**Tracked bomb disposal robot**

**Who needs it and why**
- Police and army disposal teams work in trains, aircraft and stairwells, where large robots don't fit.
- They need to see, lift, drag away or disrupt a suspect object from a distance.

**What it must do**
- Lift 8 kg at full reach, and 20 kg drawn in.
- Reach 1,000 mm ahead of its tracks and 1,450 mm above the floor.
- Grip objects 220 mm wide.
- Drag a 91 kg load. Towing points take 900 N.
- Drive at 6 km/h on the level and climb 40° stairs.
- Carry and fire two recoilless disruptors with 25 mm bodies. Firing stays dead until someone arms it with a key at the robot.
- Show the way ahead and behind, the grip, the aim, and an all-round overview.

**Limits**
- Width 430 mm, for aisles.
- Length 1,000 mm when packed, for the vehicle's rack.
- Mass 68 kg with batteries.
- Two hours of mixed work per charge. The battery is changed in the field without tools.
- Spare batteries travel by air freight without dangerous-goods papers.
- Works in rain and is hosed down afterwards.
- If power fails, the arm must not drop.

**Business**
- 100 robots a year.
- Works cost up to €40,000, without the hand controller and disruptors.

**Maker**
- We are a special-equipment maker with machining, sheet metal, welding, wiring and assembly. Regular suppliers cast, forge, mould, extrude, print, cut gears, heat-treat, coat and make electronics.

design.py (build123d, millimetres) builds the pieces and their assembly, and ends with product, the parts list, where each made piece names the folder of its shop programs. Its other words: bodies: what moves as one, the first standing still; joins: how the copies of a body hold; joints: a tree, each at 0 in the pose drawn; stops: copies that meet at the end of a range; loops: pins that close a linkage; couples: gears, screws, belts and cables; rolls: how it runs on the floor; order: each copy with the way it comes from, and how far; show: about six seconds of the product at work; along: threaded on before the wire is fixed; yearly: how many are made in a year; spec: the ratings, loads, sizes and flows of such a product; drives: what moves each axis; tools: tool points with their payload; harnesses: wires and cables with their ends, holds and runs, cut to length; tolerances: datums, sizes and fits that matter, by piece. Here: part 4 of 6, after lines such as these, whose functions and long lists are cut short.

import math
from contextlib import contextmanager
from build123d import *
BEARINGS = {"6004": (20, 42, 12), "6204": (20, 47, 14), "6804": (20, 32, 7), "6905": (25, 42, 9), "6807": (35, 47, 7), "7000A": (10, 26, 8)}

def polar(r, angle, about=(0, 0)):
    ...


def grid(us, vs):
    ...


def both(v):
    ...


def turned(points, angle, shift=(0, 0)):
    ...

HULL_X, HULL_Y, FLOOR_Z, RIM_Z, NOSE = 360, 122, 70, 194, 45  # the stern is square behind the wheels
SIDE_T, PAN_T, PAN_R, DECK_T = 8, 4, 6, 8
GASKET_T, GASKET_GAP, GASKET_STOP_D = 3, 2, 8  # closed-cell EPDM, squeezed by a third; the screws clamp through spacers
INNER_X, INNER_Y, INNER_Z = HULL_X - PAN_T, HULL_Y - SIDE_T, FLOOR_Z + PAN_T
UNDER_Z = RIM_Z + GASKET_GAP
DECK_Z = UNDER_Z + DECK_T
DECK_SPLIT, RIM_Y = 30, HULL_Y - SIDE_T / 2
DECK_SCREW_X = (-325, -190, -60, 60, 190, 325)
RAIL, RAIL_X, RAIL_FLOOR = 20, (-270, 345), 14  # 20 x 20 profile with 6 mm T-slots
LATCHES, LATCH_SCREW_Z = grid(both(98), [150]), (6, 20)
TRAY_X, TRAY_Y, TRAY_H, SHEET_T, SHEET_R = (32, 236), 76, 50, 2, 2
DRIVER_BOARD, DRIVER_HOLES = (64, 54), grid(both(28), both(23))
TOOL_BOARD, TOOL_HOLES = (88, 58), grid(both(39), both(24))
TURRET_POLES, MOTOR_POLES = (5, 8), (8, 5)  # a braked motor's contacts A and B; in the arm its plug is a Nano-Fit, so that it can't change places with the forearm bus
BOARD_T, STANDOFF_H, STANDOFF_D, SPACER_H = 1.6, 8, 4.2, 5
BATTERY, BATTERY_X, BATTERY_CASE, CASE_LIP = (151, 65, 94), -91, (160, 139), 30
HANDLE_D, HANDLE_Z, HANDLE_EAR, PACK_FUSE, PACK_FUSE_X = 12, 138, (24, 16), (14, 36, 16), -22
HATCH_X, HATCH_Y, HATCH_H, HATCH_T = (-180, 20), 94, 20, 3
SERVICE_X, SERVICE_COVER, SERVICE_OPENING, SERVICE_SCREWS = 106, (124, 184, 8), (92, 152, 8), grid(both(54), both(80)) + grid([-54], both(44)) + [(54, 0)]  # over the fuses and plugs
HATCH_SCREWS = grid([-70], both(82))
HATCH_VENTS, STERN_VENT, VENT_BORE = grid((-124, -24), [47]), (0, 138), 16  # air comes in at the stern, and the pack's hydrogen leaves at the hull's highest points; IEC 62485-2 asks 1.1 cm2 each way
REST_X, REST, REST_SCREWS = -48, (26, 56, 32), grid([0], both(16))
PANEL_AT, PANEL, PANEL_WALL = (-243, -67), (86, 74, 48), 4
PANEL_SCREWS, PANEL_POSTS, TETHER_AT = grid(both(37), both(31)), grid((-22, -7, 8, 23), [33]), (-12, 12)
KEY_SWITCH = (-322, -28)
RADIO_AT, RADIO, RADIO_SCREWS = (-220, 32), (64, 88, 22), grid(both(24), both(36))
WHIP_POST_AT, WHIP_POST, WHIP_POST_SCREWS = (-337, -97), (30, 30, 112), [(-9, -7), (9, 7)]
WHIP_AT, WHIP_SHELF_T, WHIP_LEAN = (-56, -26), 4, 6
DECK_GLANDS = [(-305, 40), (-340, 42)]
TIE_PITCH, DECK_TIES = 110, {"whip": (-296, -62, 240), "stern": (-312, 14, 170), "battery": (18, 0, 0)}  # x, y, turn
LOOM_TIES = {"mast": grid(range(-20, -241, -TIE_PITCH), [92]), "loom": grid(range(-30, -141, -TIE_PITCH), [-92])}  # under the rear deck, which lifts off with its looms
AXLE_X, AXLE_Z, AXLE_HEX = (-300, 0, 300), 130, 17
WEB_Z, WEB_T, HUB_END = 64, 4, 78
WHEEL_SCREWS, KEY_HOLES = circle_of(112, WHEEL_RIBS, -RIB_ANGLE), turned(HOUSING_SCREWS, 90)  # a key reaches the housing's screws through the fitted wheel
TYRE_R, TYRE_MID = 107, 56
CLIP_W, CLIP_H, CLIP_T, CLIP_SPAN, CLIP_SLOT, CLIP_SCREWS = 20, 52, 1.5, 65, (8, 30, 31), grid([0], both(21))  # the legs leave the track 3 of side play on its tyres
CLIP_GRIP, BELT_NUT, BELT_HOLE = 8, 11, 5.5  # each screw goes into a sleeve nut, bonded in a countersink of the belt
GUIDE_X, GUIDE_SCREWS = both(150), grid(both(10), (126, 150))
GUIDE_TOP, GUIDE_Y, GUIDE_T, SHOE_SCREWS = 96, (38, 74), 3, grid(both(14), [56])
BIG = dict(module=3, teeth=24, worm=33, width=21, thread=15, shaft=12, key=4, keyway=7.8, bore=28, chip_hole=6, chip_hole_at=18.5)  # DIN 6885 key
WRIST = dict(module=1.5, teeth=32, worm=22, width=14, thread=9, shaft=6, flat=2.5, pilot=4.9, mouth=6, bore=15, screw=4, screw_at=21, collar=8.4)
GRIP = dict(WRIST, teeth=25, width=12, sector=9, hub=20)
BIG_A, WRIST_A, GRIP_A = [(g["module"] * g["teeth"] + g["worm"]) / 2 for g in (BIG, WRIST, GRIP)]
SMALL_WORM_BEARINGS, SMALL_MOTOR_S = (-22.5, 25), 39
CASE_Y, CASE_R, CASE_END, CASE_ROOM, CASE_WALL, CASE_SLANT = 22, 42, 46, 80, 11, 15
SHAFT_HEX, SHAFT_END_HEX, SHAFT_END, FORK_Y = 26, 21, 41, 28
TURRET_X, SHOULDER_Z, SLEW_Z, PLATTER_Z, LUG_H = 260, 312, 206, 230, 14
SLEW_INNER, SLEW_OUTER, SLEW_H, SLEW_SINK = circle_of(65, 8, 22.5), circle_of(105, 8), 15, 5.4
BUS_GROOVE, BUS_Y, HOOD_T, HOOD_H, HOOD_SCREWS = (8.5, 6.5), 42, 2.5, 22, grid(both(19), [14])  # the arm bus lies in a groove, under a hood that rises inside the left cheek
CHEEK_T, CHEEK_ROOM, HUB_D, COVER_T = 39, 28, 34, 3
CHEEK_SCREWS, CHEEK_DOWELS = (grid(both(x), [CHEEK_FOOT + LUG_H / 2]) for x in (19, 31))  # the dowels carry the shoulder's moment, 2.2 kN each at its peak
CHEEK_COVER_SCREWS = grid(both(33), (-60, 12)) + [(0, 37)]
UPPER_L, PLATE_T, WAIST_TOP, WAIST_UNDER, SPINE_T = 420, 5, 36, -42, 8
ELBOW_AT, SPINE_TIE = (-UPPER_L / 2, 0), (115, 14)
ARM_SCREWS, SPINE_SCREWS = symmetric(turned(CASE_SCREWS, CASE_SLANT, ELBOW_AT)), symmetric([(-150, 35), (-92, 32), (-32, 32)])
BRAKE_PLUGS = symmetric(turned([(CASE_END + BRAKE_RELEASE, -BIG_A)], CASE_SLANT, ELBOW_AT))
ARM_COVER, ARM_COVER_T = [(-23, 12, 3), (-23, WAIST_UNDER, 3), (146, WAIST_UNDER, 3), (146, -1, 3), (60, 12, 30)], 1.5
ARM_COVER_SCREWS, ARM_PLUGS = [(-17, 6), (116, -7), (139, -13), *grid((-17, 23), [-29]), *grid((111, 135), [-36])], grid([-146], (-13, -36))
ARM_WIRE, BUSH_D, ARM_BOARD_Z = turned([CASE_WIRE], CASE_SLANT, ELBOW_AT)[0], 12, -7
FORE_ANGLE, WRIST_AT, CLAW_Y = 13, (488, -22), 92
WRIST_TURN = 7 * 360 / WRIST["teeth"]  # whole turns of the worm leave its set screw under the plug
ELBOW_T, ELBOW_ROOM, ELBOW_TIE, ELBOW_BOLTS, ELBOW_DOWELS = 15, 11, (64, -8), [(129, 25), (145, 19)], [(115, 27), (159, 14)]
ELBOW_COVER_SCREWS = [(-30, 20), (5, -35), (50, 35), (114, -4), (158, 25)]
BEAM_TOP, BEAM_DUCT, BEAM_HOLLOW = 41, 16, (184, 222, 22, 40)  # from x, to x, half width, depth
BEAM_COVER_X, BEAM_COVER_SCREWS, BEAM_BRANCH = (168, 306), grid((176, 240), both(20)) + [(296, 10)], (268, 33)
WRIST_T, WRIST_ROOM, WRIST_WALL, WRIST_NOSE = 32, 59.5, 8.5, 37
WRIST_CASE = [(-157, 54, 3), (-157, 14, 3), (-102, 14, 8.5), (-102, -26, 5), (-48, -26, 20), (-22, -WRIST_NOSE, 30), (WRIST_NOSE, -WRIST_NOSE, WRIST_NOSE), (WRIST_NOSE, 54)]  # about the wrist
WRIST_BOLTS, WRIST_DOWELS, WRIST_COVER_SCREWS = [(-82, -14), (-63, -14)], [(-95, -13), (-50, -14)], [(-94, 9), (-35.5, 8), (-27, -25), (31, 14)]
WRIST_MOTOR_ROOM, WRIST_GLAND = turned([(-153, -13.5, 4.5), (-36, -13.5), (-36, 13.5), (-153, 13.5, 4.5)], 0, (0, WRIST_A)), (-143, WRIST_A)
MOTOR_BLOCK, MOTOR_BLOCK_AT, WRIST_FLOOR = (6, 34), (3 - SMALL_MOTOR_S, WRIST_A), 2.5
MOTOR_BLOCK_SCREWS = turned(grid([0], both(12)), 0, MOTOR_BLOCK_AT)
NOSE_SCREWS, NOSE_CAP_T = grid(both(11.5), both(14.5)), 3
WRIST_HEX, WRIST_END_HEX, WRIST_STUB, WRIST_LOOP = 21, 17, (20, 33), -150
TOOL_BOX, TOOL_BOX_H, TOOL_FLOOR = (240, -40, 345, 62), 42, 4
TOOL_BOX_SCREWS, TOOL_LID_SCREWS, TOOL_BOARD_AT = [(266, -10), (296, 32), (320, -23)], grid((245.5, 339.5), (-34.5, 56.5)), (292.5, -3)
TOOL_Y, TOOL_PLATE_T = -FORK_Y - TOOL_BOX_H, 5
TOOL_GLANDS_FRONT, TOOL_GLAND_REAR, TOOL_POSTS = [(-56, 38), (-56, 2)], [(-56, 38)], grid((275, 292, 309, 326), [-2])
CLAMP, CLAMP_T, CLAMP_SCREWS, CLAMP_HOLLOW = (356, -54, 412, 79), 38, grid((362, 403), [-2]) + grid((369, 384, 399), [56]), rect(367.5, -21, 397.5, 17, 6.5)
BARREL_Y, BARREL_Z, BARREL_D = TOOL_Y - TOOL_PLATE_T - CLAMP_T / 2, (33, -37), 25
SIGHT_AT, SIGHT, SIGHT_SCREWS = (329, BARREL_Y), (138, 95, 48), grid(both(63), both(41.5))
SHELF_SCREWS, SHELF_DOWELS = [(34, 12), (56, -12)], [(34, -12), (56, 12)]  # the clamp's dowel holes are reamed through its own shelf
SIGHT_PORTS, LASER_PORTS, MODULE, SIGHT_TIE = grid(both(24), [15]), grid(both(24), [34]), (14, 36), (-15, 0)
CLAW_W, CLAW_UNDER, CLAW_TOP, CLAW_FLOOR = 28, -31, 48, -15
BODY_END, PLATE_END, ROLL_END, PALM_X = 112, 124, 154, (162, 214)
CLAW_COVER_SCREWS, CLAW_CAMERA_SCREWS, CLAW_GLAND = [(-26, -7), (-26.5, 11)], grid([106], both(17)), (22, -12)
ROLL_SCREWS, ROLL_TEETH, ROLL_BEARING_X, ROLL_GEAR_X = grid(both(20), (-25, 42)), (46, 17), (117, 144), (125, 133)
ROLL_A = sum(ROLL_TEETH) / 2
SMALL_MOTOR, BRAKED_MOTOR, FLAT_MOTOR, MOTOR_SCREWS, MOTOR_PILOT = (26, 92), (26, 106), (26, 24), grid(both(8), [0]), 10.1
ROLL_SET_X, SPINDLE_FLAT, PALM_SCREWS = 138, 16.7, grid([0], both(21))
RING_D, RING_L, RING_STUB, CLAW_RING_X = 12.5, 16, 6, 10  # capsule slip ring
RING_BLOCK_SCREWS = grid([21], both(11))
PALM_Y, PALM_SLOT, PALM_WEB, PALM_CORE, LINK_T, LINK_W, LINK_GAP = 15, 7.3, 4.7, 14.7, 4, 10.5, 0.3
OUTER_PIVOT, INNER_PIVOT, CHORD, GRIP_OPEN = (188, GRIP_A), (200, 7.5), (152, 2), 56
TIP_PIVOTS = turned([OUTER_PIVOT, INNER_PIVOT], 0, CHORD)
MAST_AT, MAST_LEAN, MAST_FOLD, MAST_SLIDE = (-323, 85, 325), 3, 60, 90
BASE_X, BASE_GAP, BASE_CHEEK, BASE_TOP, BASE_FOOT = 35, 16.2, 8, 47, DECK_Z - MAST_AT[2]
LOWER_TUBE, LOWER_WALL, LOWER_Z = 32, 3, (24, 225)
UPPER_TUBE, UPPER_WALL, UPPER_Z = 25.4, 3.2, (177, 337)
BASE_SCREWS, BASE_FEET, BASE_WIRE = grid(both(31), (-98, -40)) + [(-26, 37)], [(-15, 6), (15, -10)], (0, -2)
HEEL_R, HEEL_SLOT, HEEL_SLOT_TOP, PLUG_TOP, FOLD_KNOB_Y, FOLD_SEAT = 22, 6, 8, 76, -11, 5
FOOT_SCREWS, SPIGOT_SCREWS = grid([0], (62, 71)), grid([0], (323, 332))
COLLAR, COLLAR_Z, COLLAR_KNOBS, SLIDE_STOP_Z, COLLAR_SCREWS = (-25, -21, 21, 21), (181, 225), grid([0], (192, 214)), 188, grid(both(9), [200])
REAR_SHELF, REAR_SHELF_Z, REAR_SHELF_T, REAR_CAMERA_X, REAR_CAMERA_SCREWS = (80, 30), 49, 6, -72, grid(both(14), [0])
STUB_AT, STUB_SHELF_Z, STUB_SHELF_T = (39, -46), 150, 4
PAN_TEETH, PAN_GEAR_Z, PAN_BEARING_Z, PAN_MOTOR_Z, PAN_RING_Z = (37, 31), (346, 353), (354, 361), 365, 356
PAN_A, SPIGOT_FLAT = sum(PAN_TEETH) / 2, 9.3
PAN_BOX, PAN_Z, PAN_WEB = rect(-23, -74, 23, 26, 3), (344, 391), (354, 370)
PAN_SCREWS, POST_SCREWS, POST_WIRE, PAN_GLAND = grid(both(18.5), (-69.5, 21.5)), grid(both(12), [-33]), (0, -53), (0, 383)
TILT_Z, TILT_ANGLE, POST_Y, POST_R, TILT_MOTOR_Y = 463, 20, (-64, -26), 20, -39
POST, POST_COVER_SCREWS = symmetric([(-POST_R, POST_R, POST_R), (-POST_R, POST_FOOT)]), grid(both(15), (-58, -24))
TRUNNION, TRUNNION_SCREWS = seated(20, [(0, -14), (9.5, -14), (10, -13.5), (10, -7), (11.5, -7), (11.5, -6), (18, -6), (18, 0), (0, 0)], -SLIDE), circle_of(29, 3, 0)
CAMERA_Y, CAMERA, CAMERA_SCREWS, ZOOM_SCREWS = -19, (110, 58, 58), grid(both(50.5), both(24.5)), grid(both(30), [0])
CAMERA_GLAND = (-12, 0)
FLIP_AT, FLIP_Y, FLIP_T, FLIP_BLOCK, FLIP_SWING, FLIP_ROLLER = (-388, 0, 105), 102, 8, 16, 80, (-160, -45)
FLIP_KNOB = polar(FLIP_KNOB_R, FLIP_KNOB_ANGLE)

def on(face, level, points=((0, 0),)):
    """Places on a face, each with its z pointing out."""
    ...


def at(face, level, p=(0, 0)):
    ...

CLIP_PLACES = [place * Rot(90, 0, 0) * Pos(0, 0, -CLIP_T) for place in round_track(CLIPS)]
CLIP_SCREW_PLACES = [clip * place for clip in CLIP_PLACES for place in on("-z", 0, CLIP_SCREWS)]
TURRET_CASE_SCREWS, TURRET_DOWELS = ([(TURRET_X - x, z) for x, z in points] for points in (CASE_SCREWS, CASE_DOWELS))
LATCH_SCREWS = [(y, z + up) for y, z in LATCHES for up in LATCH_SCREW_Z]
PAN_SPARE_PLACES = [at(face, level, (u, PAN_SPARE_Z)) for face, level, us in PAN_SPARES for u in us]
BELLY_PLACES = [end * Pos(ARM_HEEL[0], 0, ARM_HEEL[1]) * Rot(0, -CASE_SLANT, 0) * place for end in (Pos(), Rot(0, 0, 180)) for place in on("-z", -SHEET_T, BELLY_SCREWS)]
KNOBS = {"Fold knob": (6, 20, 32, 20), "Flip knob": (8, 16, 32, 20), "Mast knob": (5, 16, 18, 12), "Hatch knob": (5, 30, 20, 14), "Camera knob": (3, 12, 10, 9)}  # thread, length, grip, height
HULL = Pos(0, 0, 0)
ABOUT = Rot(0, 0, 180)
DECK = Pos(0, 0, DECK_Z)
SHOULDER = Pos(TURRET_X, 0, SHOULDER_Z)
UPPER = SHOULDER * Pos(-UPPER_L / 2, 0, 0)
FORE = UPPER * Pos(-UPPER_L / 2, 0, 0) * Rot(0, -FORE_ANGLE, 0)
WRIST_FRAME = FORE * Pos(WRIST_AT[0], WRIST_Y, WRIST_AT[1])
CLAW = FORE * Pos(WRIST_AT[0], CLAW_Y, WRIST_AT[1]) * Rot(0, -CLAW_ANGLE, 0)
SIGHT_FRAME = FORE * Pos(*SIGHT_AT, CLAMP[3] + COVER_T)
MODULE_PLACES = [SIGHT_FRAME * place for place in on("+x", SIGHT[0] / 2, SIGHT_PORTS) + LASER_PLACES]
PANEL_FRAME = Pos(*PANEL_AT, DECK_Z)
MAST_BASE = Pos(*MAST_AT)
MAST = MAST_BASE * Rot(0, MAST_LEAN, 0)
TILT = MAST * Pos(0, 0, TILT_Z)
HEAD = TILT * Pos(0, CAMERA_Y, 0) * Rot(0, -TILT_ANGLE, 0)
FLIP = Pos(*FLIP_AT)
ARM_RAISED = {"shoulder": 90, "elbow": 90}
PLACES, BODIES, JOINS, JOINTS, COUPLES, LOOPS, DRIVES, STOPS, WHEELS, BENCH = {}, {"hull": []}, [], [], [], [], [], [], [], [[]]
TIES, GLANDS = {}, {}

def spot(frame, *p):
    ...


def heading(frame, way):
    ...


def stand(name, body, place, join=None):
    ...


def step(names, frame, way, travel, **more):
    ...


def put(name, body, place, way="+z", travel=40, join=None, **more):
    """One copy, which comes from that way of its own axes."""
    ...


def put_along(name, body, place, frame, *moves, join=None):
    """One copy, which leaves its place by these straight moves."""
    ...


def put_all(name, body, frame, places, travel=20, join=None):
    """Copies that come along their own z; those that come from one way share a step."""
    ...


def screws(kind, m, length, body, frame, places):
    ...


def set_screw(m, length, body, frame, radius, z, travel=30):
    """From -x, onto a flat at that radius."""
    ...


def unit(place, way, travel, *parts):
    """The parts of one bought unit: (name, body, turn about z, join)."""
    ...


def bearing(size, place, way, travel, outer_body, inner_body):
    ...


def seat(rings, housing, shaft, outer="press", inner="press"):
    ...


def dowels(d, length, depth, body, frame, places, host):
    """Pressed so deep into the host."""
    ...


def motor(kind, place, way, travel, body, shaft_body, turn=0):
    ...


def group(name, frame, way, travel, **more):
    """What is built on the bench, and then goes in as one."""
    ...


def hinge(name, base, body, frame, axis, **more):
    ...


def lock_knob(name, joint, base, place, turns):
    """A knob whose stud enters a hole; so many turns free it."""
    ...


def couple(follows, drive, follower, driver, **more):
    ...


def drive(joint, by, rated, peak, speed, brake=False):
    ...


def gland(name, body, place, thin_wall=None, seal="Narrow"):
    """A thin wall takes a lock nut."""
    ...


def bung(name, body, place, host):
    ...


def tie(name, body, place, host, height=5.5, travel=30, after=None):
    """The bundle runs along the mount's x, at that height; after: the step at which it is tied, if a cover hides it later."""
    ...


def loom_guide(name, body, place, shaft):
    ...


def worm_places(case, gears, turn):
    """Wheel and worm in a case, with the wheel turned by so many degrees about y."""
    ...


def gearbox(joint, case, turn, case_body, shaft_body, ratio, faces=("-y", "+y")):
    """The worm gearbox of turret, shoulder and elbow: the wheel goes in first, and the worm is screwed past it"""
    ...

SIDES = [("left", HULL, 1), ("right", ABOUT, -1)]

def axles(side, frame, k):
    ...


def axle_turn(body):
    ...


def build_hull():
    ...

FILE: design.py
def build_front_deck():
    slew, platter = Pos(TURRET_X, 0, SLEW_Z), Pos(TURRET_X, 0, PLATTER_Z)
    with group("front deck", HULL, "+z", 100):
        gearbox("turret", Plane((TURRET_X, 0, UNDER_Z - CASE_Y), (-1, 0, 0), (0, 1, 0)).location, 0, "hull", "turret", BIG["teeth"], ["+y"])
        loom_guide("turret", "turret", at("-z", UNDER_Z - CASE_Y - SHAFT_END, (TURRET_X, 0)), "Joint shaft-1")
        put("Front deck", "hull", DECK)
        screws("Sunk", 5, 16, "hull", DECK, on("+z", 0, TURRET_CASE_SCREWS))
        rim = put("Turret ring", "hull", Pos(TURRET_X, 0, DECK_Z))
        put("Turret seal", "hull", Pos(TURRET_X, 0, DECK_Z), join=(rim, "press"))
        unit(slew, "+z", 20, ("Slewing outer ring", "hull", 0, None), ("Slewing inner ring", "turret", 0, None))
        screws("Cap", 5, 18, "hull", slew, on("+z", SLEW_H - SLEW_SINK, SLEW_OUTER))
        put("Turret platter", "turret", platter, join=("Joint shaft-1", "glue"))  # retaining compound on the hexagon
        screws("Cap", 5, 16, "turret", platter, on("+z", -5.2, SLEW_INNER))
        hood = put("Cable hood", "turret", platter)
        screws("Button", 3, 8, "turret", platter, on("+z", HOOD_T, HOOD_SCREWS))
        bung("turret", "turret", platter * at("+z", HOOD_H, (0, BUS_Y)), hood)
    hinge("turret", "hull", "turret", slew, "+z", range=[-130, 130], after=ARM_RAISED)
    screws("Button", 4, 16, "hull", DECK, on("+z", 0, grid(DECK_SCREW_X[:1], both(RIM_Y))))
    for y in both(RIM_Y):
        put("Deck rail", "hull", DECK * Pos(0, y, RAIL / 2), "+y" if y > 0 else "-y")
    screws("Cap", 4, 30, "hull", DECK, on("+z", RAIL_FLOOR, grid(DECK_SCREW_X[1:], both(RIM_Y))))
    service = DECK * Pos(SERVICE_X, 0, 0)
    put("Service gasket", "hull", service * Pos(0, 0, GASKET_GAP / 2))
    put_all("Gasket spacer", "hull", service, on("+z", 0, SERVICE_SCREWS))
    cover = put("Service cover", "hull", service * Pos(0, 0, GASKET_GAP))
    put("Deck dome", "hull", service * Pos(0, 0, GASKET_GAP + COVER_T), join=(cover, "glue"))
    screws("Button", 4, 12, "hull", service, on("+z", GASKET_GAP + COVER_T, SERVICE_SCREWS))
    for y, z in LATCHES:
        put("Deck latch", "hull", Pos(HULL_X, y, z), "+x")
    screws("Button", 4, 6, "hull", HULL, on("+x", HULL_X + 2, LATCH_SCREWS))
    put("Tether plug", "hull", PANEL_FRAME * at("+z", PANEL[2], TETHER_AT) * Rot(0, 0, -30), travel=15)  # its coiled lead belongs to the hand controller and is left out


def build_camera_head():
    """Returns with the spigot ready to go into the mast."""
    pan_motor, tilt_motor, trunnion = MAST * at("-z", PAN_MOTOR_Z, (0, -PAN_A)), TILT * at("+y", TILT_MOTOR_Y), HEAD * at("+y", 0)
    gear_at, pinion_at = MAST * Rot(0, 0, -90), MAST * Pos(0, -PAN_A, 0) * Rot(0, 0, -90)
    housing = put("Pan housing", "pan", MAST)
    rings = [bearing("6804", MAST * Pos(0, 0, z), "-z", 30, "pan", "upper mast") for z in reversed(PAN_BEARING_Z)]
    drive("pan", motor("Head", pan_motor, "-z", 50, "pan", "pan pinion", 90), 0.6, 1.1, 100)
    screws("Cap", 2.5, 12, "pan", pan_motor, on("+z", PAN_MOTOR_Z - PAN_WEB[0] - 3, MOTOR_SCREWS))
    pinion = put("Pan pinion", "pan pinion", pinion_at, "-z", 12)
    set_screw(3, 10, "pan pinion", pinion_at, 2.5, sum(PAN_GEAR_Z) / 2, travel=70)
    screws("Button", 4, 4, "pan", MAST, on("+y", PAN_BOX[2][1], [(0, sum(PAN_GEAR_Z) / 2)]))
    with group("pan spigot", MAST, "-z", 40):
        spigot = put("Pan spigot", "upper mast", MAST)
        gear = put("Pan gear", "upper mast", gear_at)
        set_screw(3, 6, "upper mast", gear_at, SPIGOT_FLAT, sum(PAN_GEAR_Z) / 2)
        _, rotor = unit(MAST * Pos(0, 0, PAN_RING_Z), "+z", 20, ("Slip ring body", "upper mast", 0, (spigot, "glue")), ("Slip ring rotor", "pan", 0, None))
    for pair in rings:
        seat(pair, housing, spigot)
    put("Circlip", "upper mast", MAST * Pos(0, 0, PAN_BEARING_Z[1] + BEARINGS["6804"][2] + 0.05), travel=25, join=(spigot, "snap"))
    JOINS.append([put("Slip ring bridge", "pan", MAST * Pos(0, 0, PAN_WEB[1]), join=(housing, "glue")), rotor, "glue"])
    put("Pan floor", "pan", MAST * Pos(0, 0, PAN_Z[0]), "-z")
    screws("Button", 3, 8, "pan", MAST, on("-z", PAN_Z[0] - SHEET_T, PAN_SCREWS))
    gland("pan", "pan", MAST * at("+y", PAN_BOX[2][1], PAN_GLAND))
    screws("Button", 3, 4, "pan", MAST, PAN_SPARE_PLACES)
    with group("tilt head", MAST, "+z", 30):
        post = put("Tilt post", "pan", TILT)
        drive("tilt", motor("Head", tilt_motor, "-z", 50, "pan", "camera", -TILT_ANGLE), 0.55, 1, 50)
        screws("Cap", 2.5, 8, "pan", tilt_motor, on("+z", 3, MOTOR_SCREWS))
        pair = bearing("6804", TILT * at("+y", POST_Y[1] - 7), "+z", 20, "pan", "camera")
        seat(pair, post, put("Tilt trunnion", "camera", trunnion), inner="glue")  # it slides in, with retaining compound
        set_screw(3, 12, "camera", trunnion, 2.5, -3)
        put("Pan lid", "pan", MAST * Pos(0, 0, PAN_Z[1]), "-z")
        screws("Sunk", 4, 10, "pan", MAST, on("-z", PAN_Z[1], POST_SCREWS))
    screws("Button", 3, 8, "pan", MAST, on("+z", PAN_Z[1] + COVER_T, PAN_SCREWS))
    camera = put("Camera housing", "camera", HEAD, "+y")
    screws("Button", 3, 8, "camera", HEAD, on("+y", 3, TRUNNION_SCREWS))
    put("Zoom block", "camera", HEAD, "+y", 60)
    screws("Button", 3, 8, "camera", HEAD, on("-y", 0, ZOOM_SCREWS))
    put("Camera window", "camera", HEAD * at("+x", CAMERA[0] / 2, (CAMERA[2] / 2, 0)), join=(camera, "glue"))
    with group("camera cover", HEAD, "+y", 20):
        put("Camera cover", "camera", HEAD * Pos(0, CAMERA[2], 0))
        gland("camera", "camera", HEAD * at("+y", CAMERA[2] + COVER_T, CAMERA_GLAND), COVER_T)
    screws("Sunk", 3, 8, "camera", HEAD, on("+y", CAMERA[2] + COVER_T, CAMERA_SCREWS))
    put("Post cover", "pan", TILT * Pos(0, POST_Y[0], 0), "-y", 0.5)
    screws("Button", 3, 8, "pan", TILT, on("-y", POST_Y[0] - SHEET_T, POST_COVER_SCREWS))
    hinge("pan", "upper mast", "pan", MAST * Pos(0, 0, PAN_WEB[0]), "+z")
    hinge("pan pinion", "pan", "pan pinion", pinion_at * Pos(0, 0, PAN_MOTOR_Z), "+z")
    hinge("tilt", "pan", "camera", HEAD, "-y", range=[-45 - TILT_ANGLE, 120 - TILT_ANGLE])
    couple("pan pinion", "pan", pinion, gear, ratio=PAN_TEETH[0] / PAN_TEETH[1])


def build_mast():
    base = put("Mast base", "hull", MAST_BASE)
    tie("base", "hull", MAST_BASE * at("+y", -BASE_GAP, (0, BASE_FOOT + 34)) * Rot(0, 0, -90), base, 6.5, 40)
    screws("Cap", 8, 20, "hull", MAST_BASE, on("-z", BASE_FOOT - DECK_T, BASE_FEET))
    with group("mast", MAST, "+y", 60):
        foot = put("Mast foot", "mast", MAST)
        lower = put("Lower mast tube", "mast", MAST, travel=60)
        put("Rear camera bracket", "mast", MAST * ABOUT * Pos(LOWER_TUBE / 2, 0, REAR_SHELF_Z), "+x")
        screws("Button", 4, 16, "mast", MAST, on("-x", -LOWER_TUBE / 2 - REAR_SHELF_T, FOOT_SCREWS))
        put("Rear camera", "mast", MAST * Pos(REAR_CAMERA_X, 0, REAR_SHELF_Z + REAR_SHELF_T))
        screws("Button", 4, 12, "mast", MAST * Pos(REAR_CAMERA_X, 0, 0), on("-z", REAR_SHELF_Z, REAR_CAMERA_SCREWS))
        put("Mast collar", "mast", MAST, travel=50)
        upper = put("Upper mast tube", "upper mast", MAST, travel=55)
        stop = screws("Cap", 3, 10, "mast", MAST, on("+y", COLLAR[3], [(0, SLIDE_STOP_Z)]))
        knobs = put_all("Mast knob", "mast", MAST, on("-x", -UPPER_TUBE / 2 - KNOBS["Mast knob"][1], COLLAR_KNOBS))
        put("Antenna bracket", "mast", MAST, "-y")
        screws("Button", 4, 8, "mast", MAST, on("-y", COLLAR[1] - STUB_SHELF_T, COLLAR_SCREWS))
        put("Stub antenna", "mast", MAST * at("+z", STUB_SHELF_Z + STUB_SHELF_T, STUB_AT))
        put("Antenna nut", "mast", MAST * at("-z", STUB_SHELF_Z, STUB_AT), travel=30)
        with group("camera head", MAST, "+z", 30):
            build_camera_head()
        screws("Button", 4, 8, "upper mast", MAST, on("+x", UPPER_TUBE / 2, SPIGOT_SCREWS))
    put("Mast cheek", "hull", MAST_BASE * Pos(0, BASE_GAP, 0), "+y")
    screws("Sunk", 4, 16, "hull", MAST_BASE, on("+y", BASE_GAP + BASE_CHEEK, BASE_SCREWS))
    put_all("Mast pivot", "mast", MAST, on("+y", LOWER_TUBE / 2) + on("-y", -LOWER_TUBE / 2))
    knob, freed = lock_knob("Fold knob", "mast lock", "hull", MAST_BASE * at("-x", FOLD_SEAT - HEEL_R - KNOBS["Fold knob"][1], (FOLD_KNOB_Y, 0)), 6)
    JOINTS.append({"name": "mast slide", "type": "slide", "on": "mast", "moves": "upper mast", "at": spot(MAST, 0, 0, COLLAR_Z[0]), "axis": heading(MAST, "-z"), "range": [0, MAST_SLIDE], "holds_by": [knobs[0], upper]})
    fold = [0, MAST_FOLD - MAST_LEAN]
    hinge("mast fold", "hull", "mast", MAST, "+y", range=fold, holds_by=[knob, foot], after={**freed, **ARM_RAISED})  # for transport the arm lies down beside it, with turret at 12 and pan at 90
    STOPS.extend({"joint": "mast slide", "at": end, "between": [upper, stop[0]]} for end in (0, MAST_SLIDE))
    STOPS.extend({"joint": "mast fold", "at": end, "between": [lower, base]} for end in fold)


def build_rear_deck():
    post = Pos(*WHIP_POST_AT, DECK_Z)
    shelf = post * Pos(0, 0, WHIP_POST[2])
    with group("rear deck", HULL, "+z", 60):
        deck = put("Rear deck", "hull", DECK)
        put("Deck seal", "hull", DECK * Pos(DECK_SPLIT - GASKET_GAP / 2, 0, 0), "+x", 10, join=(deck, "glue"))
        for name, (x, y, turn) in DECK_TIES.items():
            tie(name, "hull", at("-z", UNDER_Z, (x, y)) * Rot(0, 0, -turn), deck)
        for name, points in LOOM_TIES.items():
            for k, place in enumerate(on("-z", UNDER_Z, points), 1):
                tie(f"{name} {k}", "hull", place, deck, 7.5)
        bung("mast", "hull", at("+z", DECK_Z, turned([BASE_WIRE], 0, MAST_AT)[0]), deck)
        put("Radio", "hull", Pos(*RADIO_AT, UNDER_Z), "-z")
        screws("Sunk", 4, 12, "hull", DECK, on("+z", 0, turned(RADIO_SCREWS, 0, RADIO_AT)))
        put("Key switch", "hull", at("+z", DECK_Z, KEY_SWITCH))
        put("Panel nut", "hull", at("-z", UNDER_Z, KEY_SWITCH))
        for name, place in zip(("stub", "rear camera"), on("+z", DECK_Z, DECK_GLANDS)):
            gland(name, "hull", place)
        with group("panel", HULL, "+z", 30):
            put("Panel box", "hull", PANEL_FRAME)
            put("Tether socket", "hull", PANEL_FRAME * at("+z", PANEL[2], TETHER_AT))
            put("Panel nut", "hull", PANEL_FRAME * at("-z", PANEL[2] - PANEL_WALL, TETHER_AT))
            put_all("Red binding post", "hull", PANEL_FRAME, on("-y", -PANEL[1] / 2, PANEL_POSTS[1:3]))
            put_all("Black binding post", "hull", PANEL_FRAME, on("-y", -PANEL[1] / 2, PANEL_POSTS[::3]))
        screws("Cap", 4, 16, "hull", PANEL_FRAME, on("-z", -DECK_T, PANEL_SCREWS))
        put("Antenna post", "hull", post)
        screws("Cap", 5, 16, "hull", post, on("-z", -DECK_T, WHIP_POST_SCREWS))
        gland("whip", "hull", post * at("-x", -WHIP_POST[0] / 2, (0, 40)))
        put("Antenna shelf", "hull", shelf)
        screws("Button", 5, 12, "hull", shelf, on("+z", WHIP_SHELF_T, WHIP_POST_SCREWS))
        put("Whip antenna", "hull", shelf * at("+z", WHIP_SHELF_T, WHIP_AT))
        put("Antenna nut", "hull", shelf * at("-z", 0, WHIP_AT), travel=15)
        build_mast()


def build_battery():
    with group("battery pack", HULL, "+z", 140):
        case = put("Battery case", "hull", Pos(BATTERY_X, 0, INNER_Z))
        for y in both(BATTERY[1] / 2 + 0.1):
            put("Battery", "hull", Pos(BATTERY_X, y, INNER_Z + SHEET_T), travel=130, join=(case, "glue"))  # adhesive tape
        pack = Pos(BATTERY_X, 0, INNER_Z)
        put("Pack fuse", "hull", pack * Pos(PACK_FUSE_X, 0, SHEET_T + BATTERY[2]), join=("Battery-1", "glue"))
        put("Battery handle", "hull", pack * at("+y", 0, (0, HANDLE_Z)), "+x")
        screws("Button", 5, 12, "hull", pack, on("+y", BATTERY_CASE[1] / 2, [(0, HANDLE_Z)]) + on("-y", -BATTERY_CASE[1] / 2, [(0, HANDLE_Z)]))
    hatch = DECK * Pos(0, 0, GASKET_GAP)
    rest = hatch * Pos(REST_X, 0, HATCH_H)
    with group("hatch", HULL, "+z", 30):
        put("Hatch gasket", "hull", hatch * Pos(0, 0, -GASKET_T), "-z", join=(put("Battery hatch", "hull", hatch), "glue"))
        put_all("Vent plug", "hull", hatch, on("+z", HATCH_H, HATCH_VENTS))
        put_all("Panel nut", "hull", hatch, on("-z", HATCH_H - HATCH_T, HATCH_VENTS), 25)
        put("Arm rest", "hull", rest)
        screws("Cap", 5, 16, "hull", rest, on("-z", -6, REST_SCREWS))
    put_all("Hatch knob", "hull", hatch, on("+z", HATCH_H, HATCH_SCREWS), 32)

def build_upper_arm():
    case = Pos(-UPPER_L / 2, 0, 0) * Rot(0, -CASE_SLANT, 0)

    def plate(name, frame):
        with group(name.lower(), frame, "+y", 25):
            copy = put(name, "upper arm", frame * Pos(0, CASE_Y, 0))
            put("Cable bush", "upper arm", frame * at("-y", CASE_Y, (-ARM_WIRE[0], ARM_WIRE[1])), travel=10, join=(copy, "glue"))
        screws("Sunk", 5, 16, "upper arm", frame, on("+y", CASE_Y + PLATE_T, ARM_SCREWS))
        screws("Sunk", 4, 12, "upper arm", frame, on("+y", CASE_Y + PLATE_T, SPINE_SCREWS))
        screws("Set", 5, 5, "upper arm", frame, on("+y", CASE_Y + PLATE_T, ARM_PLUGS))

    def cheek(frame):
        put("Turret cheek", "turret", frame, "+y", join=("Joint shaft-2", "glue"))  # medium retaining compound fills the hexagon's play

    with group("upper arm", HULL, "+z", 60):
        spine = put("Arm spine", "upper arm", UPPER)
        for name, end in (("shoulder", UPPER), ("elbow", UPPER * ABOUT)):
            tie(name, "upper arm", end * at("-z", WAIST_TOP - SPINE_T, SPINE_TIE), spine, after="Arm belly-1")
        with group("shoulder gearbox", HULL, "+y", 70):
            gearbox("shoulder", UPPER * ABOUT * case, CASE_SLANT, "upper arm", "turret", BIG["teeth"])
        with group("elbow gearbox", HULL, "+y", 70):
            gearbox("elbow", UPPER * case, CASE_SLANT - FORE_ANGLE, "upper arm", "forearm", -BIG["teeth"])
        plate("Right arm plate", UPPER * ABOUT)
        driver = UPPER * at("+y", -CASE_Y, (0, ARM_BOARD_Z)) * Rot(0, 0, 90)
        with group("arm driver", UPPER, "-z", 90):  # screwed from outside, so that it is changed through the belly
            put("Driver board", "upper arm", driver * Pos(0, 0, STANDOFF_H))
            put_all("Board pillar", "upper arm", driver, on("-z", STANDOFF_H, DRIVER_HOLES))
            screws("Button", 3, 5, "upper arm", driver, on("+z", STANDOFF_H + BOARD_T, DRIVER_HOLES))
        screws("Sunk", 3, 8, "upper arm", driver, on("-z", -PLATE_T, DRIVER_HOLES))
        put("Arm belly", "upper arm", UPPER, "-z", 20)
        screws("Button", 3, 8, "upper arm", UPPER, BELLY_PLACES)
        plate("Left arm plate", UPPER)
        screws("Set", 5, 5, "upper arm", UPPER, on("+y", CASE_Y + PLATE_T, BRAKE_PLUGS))
        put("Arm cover", "upper arm", UPPER * Pos(0, CASE_Y + PLATE_T, 0), "+y", 10)
        screws("Button", 3, 6, "upper arm", UPPER, on("+y", CASE_Y + PLATE_T + ARM_COVER_T, ARM_COVER_SCREWS))
        cheek(SHOULDER * ABOUT)
    cheek(SHOULDER)
    for frame in (SHOULDER * ABOUT, SHOULDER):
        dowels(6, 24, 14, "turret", frame, on("+y", FORK_Y + CHEEK_ROOM, CHEEK_DOWELS), "Turret platter-1")
        screws("Cap", 6, 20, "turret", frame, on("+y", FORK_Y + CHEEK_T - 6.2, CHEEK_SCREWS))
        put("Cheek cover", "turret", frame * Pos(0, FORK_Y + CHEEK_T, 0), "+y", 10)
        screws("Sunk", 3, 8, "turret", frame, on("+y", FORK_Y + CHEEK_T + COVER_T, CHEEK_COVER_SCREWS))
    hinge("shoulder", "turret", "upper arm", SHOULDER, "+y", range=[0, 200], after={"elbow": 80})


def build_forearm():
    beam = put("Forearm beam", "forearm", FORE)
    for k, x in enumerate((125, 235), 1):
        tie(f"duct {k}", "forearm", FORE * Pos(x, 0, BEAM_TOP - BEAM_DUCT), beam)
    for name, face, k in (("Left", "+y", 1), ("Right", "-y", -1)):
        outside = FORK_Y + ELBOW_T
        with group(name.lower() + " elbow cheek", FORE, face, 15):
            cheek = put(name + " elbow cheek", "forearm", FORE, join=("Joint shaft-3", "glue"))  # medium retaining compound fills the hexagon's play
            if k < 0:
                tie("forearm", "forearm", FORE * at("+y", -FORK_Y - ELBOW_ROOM, ELBOW_TIE) * Rot(0, 0, -45), cheek, after=cheek)
        screws("Cap", 6, 20, "forearm", FORE, on(face, k * (outside - 6.2), ELBOW_BOLTS))
        dowels(6, 24, 11, "forearm", FORE, on(face, k * FORK_Y, ELBOW_DOWELS), beam)
        put("Elbow cover", "forearm", FORE * Pos(0, k * (outside + SHEET_T / 2), 0), face, 10)
        screws("Button", 3, 6, "forearm", FORE, on(face, k * (outside + SHEET_T), ELBOW_COVER_SCREWS))
    hinge("elbow", "upper arm", "forearm", FORE, "-y", range=[0, 260], after={"shoulder": 70, "turret": 25})

    frame, case = WRIST_FRAME, WRIST_FRAME * Rot(0, 180, 0)
    turn = WRIST_TURN
    wheel_at, worm_at = worm_places(case, WRIST, turn)
    face, nose = frame * at("+x", -SMALL_MOTOR_S, (0, WRIST_A)), frame * at("+x", WRIST_NOSE, (0, WRIST_A))
    dowels(6, 24, 12, "forearm", FORE, on("+y", FORK_Y, turned(WRIST_DOWELS, 0, WRIST_AT)), beam)
    with group("wrist gearbox", HULL, "+y", 30):
        housing = put("Wrist case", "forearm", frame)
        put("Wrist motor block", "forearm", frame, "+y")
        by = [stand("Hand motor", "forearm", face), stand("Hand motor shaft", "wrist worm", face * Rot(0, 0, -90 - turn * WRIST["teeth"]))]
        BENCH[-1].append({"put": by, "path": [[21 * v for v in heading(frame, "-x")], [0, 35, 0]]})
        screws("Cap", 2.5, 8, "forearm", face, on("+z", 3, MOTOR_SCREWS))
        with group("wrist worm", worm_at, "-z", 75):
            worm_copy = put("Small worm", "wrist worm", worm_at)
            worm_rings = [bearing("7000A", worm_at * Pos(0, 0, s), way, 10, "forearm", "wrist worm") for s, way in zip(SMALL_WORM_BEARINGS, ("-z", "+z"))]
        for pair in worm_rings:
            seat(pair, housing, worm_copy, "glue")
        set_screw(4, 6, "wrist worm", worm_at, 2.5, WRIST["screw_at"])
        inner = bearing("6804", wheel_at * at("-z", -7.5), "-z", 40, "forearm", "claw")
        wheel = put_along("Wrist worm wheel", "claw", wheel_at, frame, (0, 0, -3.6), (0, 40, 0))
        with group("wrist shaft", frame, "+y", 40):
            shaft = put("Wrist shaft", "claw", wheel_at, join=(wheel, "glue"))
            outer = bearing("6804", wheel_at * at("+z", 7.5), "+z", 30, "forearm", "claw")
        seat(inner, housing, shaft, "glue")
        seat(outer, put("Wrist cap", "forearm", wheel_at, join=(housing, "glue")), shaft, "glue")
        put("Worm cap", "forearm", nose, travel=20)
        screws("Button", 3, 10, "forearm", nose, on("+z", NOSE_CAP_T, NOSE_SCREWS))
        screws("Button", 6, 6, "forearm", frame, on("+z", WRIST_CASE[0][1], [(-WRIST["screw_at"], 0)]))
        gland("wrist", "forearm", frame * at("-y", -WRIST_T / 2, WRIST_GLAND), WRIST_FLOOR, "Middle")
        put("Wrist cover", "forearm", frame * Pos(0, WRIST_T / 2, 0), "+y")
        screws("Sunk", 4, 10, "forearm", frame, on("+y", WRIST_T / 2 + COVER_T, WRIST_COVER_SCREWS))
        screws("Sunk", 3, 8, "forearm", frame, on("+y", WRIST_T / 2 + COVER_T, MOTOR_BLOCK_SCREWS))
    screws("Cap", 8, 40, "forearm", frame, on("+y", WRIST_T / 2 - 6, WRIST_BOLTS))
    loom_guide("wrist", "claw", frame * at("-y", -WRIST_T / 2) * Rot(0, 0, WRIST_LOOP), shaft)
    hinge("wrist", "forearm", "claw", frame, "+y", range=[0, 250], after=ARM_RAISED)
    hinge("wrist worm", "forearm", "wrist worm", worm_at, "+z")
    couple("wrist worm", "wrist", worm_copy, wheel, ratio=WRIST["teeth"])
    drive("wrist", by, 54, 80, 15)  # 4 N m x 32 x 0.42 at 2 A; the peak at the bridge's limit of 3 A; a lead of 3.9 degrees locks itself


def build_fingers(worm_copy):
    """Each finger is a parallelogram: the worm swings its outer links, and the inner links keep the tip parallel."""
    for name, side, frame in (("grip", -1, CLAW * Rot(180, 0, 0)), ("second finger", 1, CLAW)):
        finger = "first finger" if side < 0 else name
        axle_at = CLAW * at("+y", 0, (OUTER_PIVOT[0], side * GRIP_A)) * Rot(0, 0, -90)
        wheel = put(finger.capitalize() + " sector", finger, axle_at, "+x" if side > 0 else "-x")
        put("Finger axle", finger, axle_at)
        tip = put("Finger tip", finger + " tip", frame)
        put("Finger pad", finger + " tip", frame, "+y", join=(tip, "glue"))
        hinge(name, "roll", finger, frame * Pos(OUTER_PIVOT[0], 0, OUTER_PIVOT[1]), "-y", range=[0, GRIP_OPEN])
        hinge(finger + " tip", finger, finger + " tip", frame * at("+y", 0, TIP_PIVOTS[0]), "+z")
        for face, k in (("+y", 1), ("-y", -1)):
            y, link = k * (PALM_Y + LINK_GAP + LINK_T / 2), f"{finger} {'near' if k > 0 else 'far'} link"
            put("Outer link", finger, frame * Pos(OUTER_PIVOT[0], y, OUTER_PIVOT[1]), face, 10)
            put("Finger washer", finger, frame * at(face, y + k * LINK_T / 2, OUTER_PIVOT), travel=10)
            screws("Button", 4, 8, finger, frame, on(face, y + k * (LINK_T / 2 + 1), [OUTER_PIVOT]))
            put("Inner link", link, frame * Pos(INNER_PIVOT[0], y, INNER_PIVOT[1]), face, 10)
            put_all("Link pin", "roll", frame, on(face, k * PALM_Y, [INNER_PIVOT]))
            put_all("Link pin", finger + " tip", frame, on(face, k * PALM_Y, TIP_PIVOTS))
            hinge(link, "roll", link, frame * at("+y", y, INNER_PIVOT), "+z")
            LOOPS.append({"between": [link, finger + " tip"], "at": spot(frame * at("+y", y, TIP_PIVOTS[1])), "axis": [0, 1, 0]})
        if side < 0:
            couple("grip worm", "grip", worm_copy, wheel, ratio=GRIP["teeth"])
        else:
            couple(name, "grip worm", wheel, worm_copy, ratio=1 / GRIP["teeth"])


def build_claw():
    axis, roll_motor = CLAW * at("+x", 0), CLAW * at("+x", BODY_END, (0, ROLL_A))
    grip_motor = axis * Pos(0, 0, OUTER_PIVOT[0] - SMALL_MOTOR_S)
    gear_at, pinion_at = axis * Rot(0, 0, 90), axis * Pos(0, ROLL_A, 0) * Rot(0, 0, 90)
    _, worm_at = worm_places(CLAW * Pos(OUTER_PIVOT[0], 0, -GRIP_A) * Rot(0, 180, 0), GRIP, 0)
    with group("claw", HULL, "+y", 20):
        tie("claw", "claw", CLAW * at("+y", CLAW_FLOOR, (-3, 19)) * Rot(0, 0, -90), put("Claw body", "claw", CLAW, join=("Wrist shaft-1", "glue")), 6.5, 45, "@claw")  # retaining compound on the hexagon
        block = put("Slip ring block", "claw", CLAW, "+y", 45)
        screws("Cap", 3, 30, "claw", CLAW, on("+y", 9, RING_BLOCK_SCREWS))
        with group("roll drive", CLAW, "+x", 110):
            spindle = put("Roll spindle", "roll", axis)
            drive("grip", motor("Hand", grip_motor, "-z", 60, "roll", "grip worm", -90), 42, 63, 19)  # 4 N m x 25 x 0.42, for both fingers
            screws("Cap", 2.5, 8, "roll", grip_motor, on("+z", 3, MOTOR_SCREWS))
            case = put("Roll case", "claw", CLAW, "-x", 110)
            seat(bearing("6807", axis * Pos(0, 0, ROLL_BEARING_X[1]), "-z", 100, "claw", "roll"), case, spindle)
            gear = put("Roll gear", "roll", gear_at, "-z", 100, join=(spindle, "glue"))  # retaining compound
            set_screw(4, 5, "roll", gear_at, SPINDLE_FLAT, ROLL_SET_X)
            screws("Button", 6, 6, "claw", CLAW, on("-z", CLAW_UNDER, [(ROLL_SET_X, 0)]))
            with group("roll motor", CLAW, "-x", 90):
                plate = put("Roll plate", "claw", CLAW)
                seat(bearing("6807", axis * Pos(0, 0, ROLL_BEARING_X[0]), "+z", 10, "claw", "roll"), plate, spindle)
                drive("claw roll", motor("Roll", roll_motor, "-z", 25, "claw", "roll pinion", 90), 10, 15, 175, brake=True)  # without current its brake holds 0.06 N m x 103 x 46 / 17, or 17 N m
                screws("Cap", 2.5, 12, "claw", roll_motor, on("+z", PLATE_END - BODY_END - 4, MOTOR_SCREWS))
                pinion = put("Roll pinion", "roll pinion", pinion_at, travel=12, join=(DRIVES[-1]["by"][1], "glue"))  # retaining compound; the flat drives
            sleeve = put("Slip ring sleeve", "roll", axis, "-z", 15, join=(DRIVES[-2]["by"][0], "glue"))
            unit(axis * Pos(0, 0, CLAW_RING_X), "-z", 10, ("Slip ring body", "claw", 0, (block, "glue")), ("Slip ring rotor", "roll", 0, (sleeve, "glue")))
        screws("Cap", 4, 45, "claw", CLAW, on("+x", ROLL_END - 5, ROLL_SCREWS))
        with group("grip worm", CLAW, "+x", 20):
            worm_copy = put("Small worm", "grip worm", worm_at)
            rings = [bearing("7000A", worm_at * Pos(0, 0, s), way, 10, "roll", "grip worm") for s, way in zip(SMALL_WORM_BEARINGS, ("-z", "+z"))]
        set_screw(4, 6, "grip worm", worm_at, 2.5, GRIP["screw_at"])
        seat(rings[0], put("Palm", "roll", CLAW, "+x", 55), worm_copy, "glue")
        seat(rings[1], spindle, worm_copy, "glue")
        screws("Sunk", 5, 12, "roll", CLAW, on("+x", PALM_X[0] + PALM_WEB, PALM_SCREWS))
        build_fingers(worm_copy)
    put_along("Claw circlip", "claw", CLAW * at("+y", CLAW_FLOOR + 0.05), CLAW, (0, 5, 0), (-3, 0, 0), (0, 45, 0), join=("Wrist shaft-1", "snap"))
    screws("Set", 6, 20, "claw", CLAW, on("-x", -WRIST_END_HEX / 2 - 20, [((CLAW_FLOOR - CLAW_W) / 2, 0)]))
    with group("claw cover", CLAW, "+y", 20):
        put("Claw cover", "claw", CLAW * Pos(0, CLAW_W, 0))
        gland("claw", "claw", CLAW * at("+y", CLAW_W, CLAW_GLAND), COVER_T)
    screws("Button", 3, 8, "claw", CLAW, on("+y", CLAW_W, CLAW_COVER_SCREWS))
    put("Claw camera", "claw", CLAW * Pos(0, CLAW_W, 0), "+y")
    put_all("Camera knob", "claw", CLAW, on("+y", CLAW_W + 3, CLAW_CAMERA_SCREWS), 30)
    hinge("claw roll", "claw", "roll", CLAW * Pos(ROLL_SET_X, 0, 0), "+x", after={**ARM_RAISED, "wrist": 160})
    hinge("roll pinion", "claw", "roll pinion", roll_motor, "+z")
    hinge("grip worm", "roll", "grip worm", worm_at, "+z")
    couple("roll pinion", "claw roll", pinion, gear, ratio=-ROLL_TEETH[0] / ROLL_TEETH[1])


def build_tool_mount():
    floor, lid = -FORK_Y - TOOL_FLOOR, TOOL_Y - TOOL_PLATE_T
    bung("tool box", "forearm", FORE * at("-y", -FORK_Y - 6, BEAM_BRANCH), put("Tool box", "forearm", FORE, "-y"))
    screws("Button", 5, 12, "forearm", FORE, on("-y", floor, TOOL_BOX_SCREWS))
    place = FORE * at("-y", floor, TOOL_BOARD_AT)
    put_all("Board spacer", "forearm", place, on("+z", 0, TOOL_HOLES), 40)
    put("Tool board", "forearm", place * Pos(0, 0, SPACER_H))
    screws("Button", 3, 10, "forearm", place, on("+z", SPACER_H + BOARD_T, TOOL_HOLES))
    for name, seal, place in zip(("to claw", "to wrist", "to sight"), ("Wide", "Middle", "Middle"), on("+x", TOOL_BOX[2], TOOL_GLANDS_FRONT) + on("-x", TOOL_BOX[0], TOOL_GLAND_REAR)):
        gland(name, "forearm", FORE * place, seal=seal)
    put("Beam cover", "forearm", FORE * Pos(0, 0, BEAM_TOP))
    screws("Button", 3, 8, "forearm", FORE, on("+z", BEAM_TOP + SHEET_T, BEAM_COVER_SCREWS))
    with group("tool mount", HULL, "-y", 60):
        put("Tool plate", "forearm", FORE * Pos(0, TOOL_Y, 0))
        put_all("Red binding post", "forearm", FORE, on("-y", lid, TOOL_POSTS[1:3]))
        put_all("Black binding post", "forearm", FORE, on("-y", lid, TOOL_POSTS[::3]))
        clamp = put("Tool clamp", "forearm", FORE * Pos(0, BARREL_Y, 0), "-y")
        screws("Button", 6, 16, "forearm", FORE, on("+y", TOOL_Y, CLAMP_SCREWS))
        dowels(5, 12, 7.5, "forearm", SIGHT_FRAME, on("+z", -COVER_T, SHELF_DOWELS), clamp)
        put("Sight shelf", "forearm", SIGHT_FRAME * Pos(0, 0, -COVER_T))
        screws("Button", 5, 12, "forearm", SIGHT_FRAME, on("+z", 0, SHELF_SCREWS))
        with group("sight", FORE, "+z", 30):
            housing = put("Sight housing", "forearm", SIGHT_FRAME)
            tie("sight", "forearm", SIGHT_FRAME * at("-z", SIGHT[2] - SHEET_T, SIGHT_TIE), housing, after="Aiming laser-2")
            for name, place in zip(("Aiming camera", "Aiming lamp", "Aiming laser", "Aiming laser"), MODULE_PLACES):
                put(name, "forearm", place, join=(housing, "glue"))
            gland("sight", "forearm", SIGHT_FRAME * at("-x", -SIGHT[0] / 2, (20, 34)), seal="Middle")
        screws("Button", 4, 10, "forearm", SIGHT_FRAME, on("-z", -COVER_T, SIGHT_SCREWS))
    screws("Sunk", 4, 12, "forearm", FORE, on("-y", lid, TOOL_LID_SCREWS))
    for place in on("+x", 0, grid([BARREL_Y], BARREL_Z)):
        step([stand("Disruptor", "forearm", FORE * place), stand("Barrel nut", "forearm", FORE * place * Pos(0, 0, 419))], FORE, "+x", 170)
    screws("Button", 6, 8, "forearm", FORE, on("-y", BARREL_Y - BARREL_D / 2 - 8, grid([(CLAMP[0] + CLAMP[2]) / 2], BARREL_Z)))


def build_flip_bar():
    put("Flip bar", "flip bar", FLIP * at("+y", 0, FLIP_ROLLER), "-x")
    unlocked = {}
    for side, face, k in (("left", "+y", 1), ("right", "-y", -1)):
        put("Flip arm", "flip bar", FLIP * Pos(0, k * (FLIP_Y + FLIP_T / 2), 0), face)
        put("Flip pivot", "hull", FLIP * at(face, k * FLIP_Y), travel=25)
        knob, freed = lock_knob("Flip knob", side + " bar lock", "flip bar", FLIP * at(face, k * (FLIP_Y + FLIP_T), FLIP_KNOB), 5)
        unlocked.update(freed)
        stub = FLIP * at(face, k * (FLIP_Y + FLIP_T), FLIP_ROLLER)
        put("Flip roller", side + " roller", stub)
        put("Roller pin", "flip bar", stub, travel=60)
        hinge(side + " roller", "flip bar", side + " roller", stub, "+z")
    hinge("flip bar", "hull", "flip bar", FLIP, "+y", range=[0, FLIP_SWING], holds_by=[knob, "Flip bracket-1"], after=unlocked)
    STOPS.extend({"joint": "flip bar", "at": end, "between": [knob, "Flip bracket-1"]} for end in (0, FLIP_SWING))


def fit_wheel(body, place):
    turning = place * axle_turn(body)
    with group(body, place, "+z", 60):
        put("Wheel coupler", body, turning)
        centre = put("Wheel centre", body, turning, travel=55)
        screws("Button", 6, 12, body, turning, on("+z", WEB_Z + WEB_T, WHEEL_SCREWS))
        tyre = put("Rear tyre" if "rear" in body else "Tyre", body, turning, travel=60, join=(centre, "glue"))
    put("Axle washer", body, turning * Pos(0, 0, HUB_END))
    screws("Button", 8, 16, body, turning, on("+z", HUB_END + 2))
    return tyre


def build_tracks():
    for side, frame, k in SIDES:
        for name, guide in zip(("rear", "front"), (frame * Pos(k * x, HULL_Y, 0) for x in GUIDE_X)):
            with group(f"{side} {name} track guide", guide, "+y", 40):
                put("Guide gusset", "hull", guide, join=(put("Guide bracket", "hull", guide), "weld"))
                put("Track guide", "hull", guide, "-z")
                screws("Button", 6, 16, "hull", guide, on("+z", GUIDE_TOP + GUIDE_T, SHOE_SCREWS))
            screws("Button", 6, 10, "hull", guide, on("+y", GUIDE_T, GUIDE_SCREWS))
        first, middle, last = axles(side, frame, k)
        tyres = fit_wheel(*first), fit_wheel(*last)
        fit_wheel(*middle)
        belt = frame * at("+y", HULL_Y + TYRE_MID, (0, AXLE_Z))
        # Without its clips the endless track slips over the tyres, with the front axle slid back. It is jacked to 400 N, the front housing's screws are
        # tightened through the wheel's key holes, and the clips are screwed on from outside. The track stands with the hull
        with group(side + " belt", belt, "+z", 80):
            carcass = put("Track belt", "hull", belt)
            put("Track", "hull", belt, None, join=(carcass, "overmould"), in_place="poured")
            for place in CLIP_SCREW_PLACES:
                put("Belt nut", "hull", belt * place, "-z", 10, join=(carcass, "glue"))
        for clip in CLIP_PLACES:
            put("Track clip", "hull", belt * clip, "-z", CLIP_H)
            screws("Button", 4, CLIP_GRIP, "hull", belt * clip, on("-z", 0, CLIP_SCREWS))
        couple(last[0], first[0], *tyres[::-1], belt=carcass)
        WHEELS.append([last[0], tyres[1]])


build_hull()
build_rear_deck()
build_battery()
build_front_deck()
build_upper_arm()
build_forearm()
build_claw()
build_tool_mount()
build_flip_bar()
build_tracks()


# Rails, all from the 24 V pack (2 x 12 V, 8 Ah), which has its 30 A fuse between its blocks. The controller shares these 30 A: it halves the tracks' limit while the arm moves.
#   CHARGE   F7 3 A: the stern socket takes a 2 A charger that floats at 27.3 V, under the gassing voltage, so a flat robot can raise its arm off the vented hatch
#   VLOGIC   F5 2 A, through the key switch: main controllers, radio, tether, drive cameras (rear and front loom)
#   COIL     from VLOGIC through the stop button: the coil of contactor K1 (hull loom)
#   VDRIVE   through K1: all that moves or fires
#   VLEFT, VRIGHT  F1, F2 15 A: the traction motors (own drivers, set to draw 12 A each at most, brakes and encoders, on CAN)
#   +24V     F3 15 A, two wires and contacts a pole: the arm bus; VFORE, behind 7 A on the driver board, goes on to the tool board
#   VTURRET  F4 5 A: the turret's bridge
#   VAUX     a 2 A fuse on each board: brakes, head motors, cameras and sight
#   VARM     F6 2 A, through the removable arming key and then relay K2: the firing stages of main board and tool board
#   +3V3     0.5 A, a converter on each board: controllers, encoders and video amplifiers
# Each bridge measures its current and holds it to a limit, and each motor has an absolute encoder (CLK, DATA):
#   Main board    J9 turret motor (5.4 A) and brake; J10 pan and tilt motor (0.33 A) and the zoom camera with its serial line (mast loom, slip ring)
#   Driver board  J3 elbow and J4 shoulder motor (5.4 A) and brake
#   Tool board    J3 wrist, J4 roll with its brake and J5 grip motor (3 A; claw loom, slip ring), J6 claw camera, J7 sight with switched lasers and lamp, J8 firing posts
# On its 430 of width it holds 8 kg at full reach ahead, but 6 kg square to the side. So, by the joints' angles and its tilt sensor alone, the main board
# keeps the claw within 1000 of the turret's axis while the turret stands more than 20 degrees aside.
# A pair of firing posts lies shorted and cut off on both poles until key, K2 and its own relay have closed; a transistor then fires it through 15 ohm, 1.5 A.
# Video runs in coax, ends in 75 ohm at each selector, and is driven on by an amplifier.
HARNESSES = []
MAIN, ARM_DRIVER, TOOL_DRIVER = "Main board-1", "Driver board-1", "Tool board-1"
GREY, BLACK_SLEEVE = "grey sleeve", "sleeve"


def socket(board_copy, ref, **more):
    return {"board": board_copy, "ref": ref, "keyed": "label " + ref, **more}


def end(copy, frame, p, out, by="lead", row=None, **more):
    return {"on": copy, "by": by, "at": spot(frame, *p), "out": heading(frame, out), **({"row": heading(frame, row)} if row else {}), **more}


def threaded(plug):
    """Its housing goes on after the wires are threaded."""
    return {**plug, "fitted_in_place": True}


def bus(board_copy, ref, **more):
    return socket(board_copy, ref, amps=8.5, **more)  # contacts for AWG18


def tie_to_tie(name, count):
    return [run(f"{name} {k} tie", TIE_PITCH + 1, f"{name} {k + 1} tie", cover="braid") for k in range(1, count)]


def fork(frame, p, along):
    return {"at": spot(frame, *p), "along": heading(frame, along)}


def run(start, length, stop, frame=HULL, *points, **more):
    return {"via": [start, length, *(spot(frame, *p) for p in points), stop], **more}


def coil(radius, angles, levels):
    """Points of a loose coil about y, which winds up as its joint opens."""
    count = round(abs(angles[1] - angles[0]) / 40)
    flat = [polar(radius, angles[0] + (angles[1] - angles[0]) * k / count) for k in range(count + 1)]
    return [(x, levels[0] + (levels[1] - levels[0]) * k / count, z) for k, (x, z) in enumerate(flat)]


def cores(a, b, rows, first=1, outdoors=False):
    """rows: (net, pin at a, AWG, colour, amps); the pins at b count up."""
    return [[net, f"{a}.{pin}", f"{b}.{k}", f"AWG{size} {'silicone' if outdoors or size < 16 else 'PTFE'} {colour}", amps] for k, (net, pin, size, colour, amps) in enumerate(rows, first)]


def pin_to_pin(rows):
    return [wire for row in rows for wire in cores("a", "b", [row], row[1])]


def in_turn(rows):
    return [(net, k, *rest) for k, (net, _, *rest) in enumerate(rows, 1)]


def motor_rows(channel, size, amps, brake=False, pins=(4, 6, 1, 5, 2, 3), poles=MOTOR_POLES):
    rows = [(f"M{channel}A", size, "red", amps), (f"M{channel}B", size, "black", amps), ("+3V3", 26, "orange", 0.02), ("GND", 26, "grey", 0.02), ("CLK", 26, "yellow", 0.01), (f"DATA{channel}", 26, "green", 0.01)]
    return [(net, pin, *rest) for pin, (net, *rest) in zip((*poles, 1, 4, 2, 3) if brake else pins, rows)] + [("VAUX", 6, 26, "brown", 0.25), (f"BRAKE{channel}", 7, 26, "blue", 0.25)] * brake


def coax(a, b, net, pins_a, pins_b=(2, 3)):
    """Core and screen; a camera's current returns in the screen."""
    return {"kind": "1x0.05 screened micro coax, 75 ohm", "d": 1.2, "from": a, "to": b, "cores": [[name, str(p), str(q), colour, amps] for name, p, q, colour, amps in zip((net, "GND"), pins_a, pins_b, ("white", "screen"), (0.01, 0.2))]}


def camera_feed(pin=1, supply="VAUX"):
    return [(supply, pin, 26, "violet", 0.2)]


def post_rows(first):
    return [(net, first + k, 24, colour, 1.5) for k, (net, colour) in enumerate((("FIRE1_N", "black"), ("FIRE1_P", "red"), ("FIRE2_P", "orange"), ("FIRE2_N", "blue")))]


def harness(name, after, ends, runs, wires=None, holds=None, **more):
    used = {stop for one in runs for stop in (one["via"][0], one["via"][-1])}
    fixed = {name: hold for name, hold in {**{key + " tie": hold for key, hold in TIES.items()}, **{key + " gland": hold for key, hold in GLANDS.items()}}.items() if name in used}
    HARNESSES.append({"name": name, "after": after, "ends": ends, "holds": {**fixed, **(holds or {})}, "runs": runs, **({"wires": wires} if wires else {}), **more})


ARM_BUS = [("+24V", 1, 18, "red", 7), ("+24V", 2, 18, "red", 7), ("CANH", 3, 26, "yellow", 0.05), ("VARM", 4, 26, "violet", 1.5), ("GND", 6, 18, "black", 7), ("GND", 7, 18, "black", 7), ("CANL", 8, 26, "green", 0.05)]
FOREARM_BUS = [("VFORE", 1, 18, "red", 6.5), ("CANH", 2, 26, "yellow", 0.05), ("VARM", 3, 26, "violet", 1.5), ("GND", 5, 18, "black", 6.5), ("CANL", 6, 26, "green", 0.05)]
POST_COPIES = [(f"Black binding post-{k}", f"Red binding post-{k}", f"Red binding post-{k + 1}", f"Black binding post-{k + 1}") for k in (1, 3)]
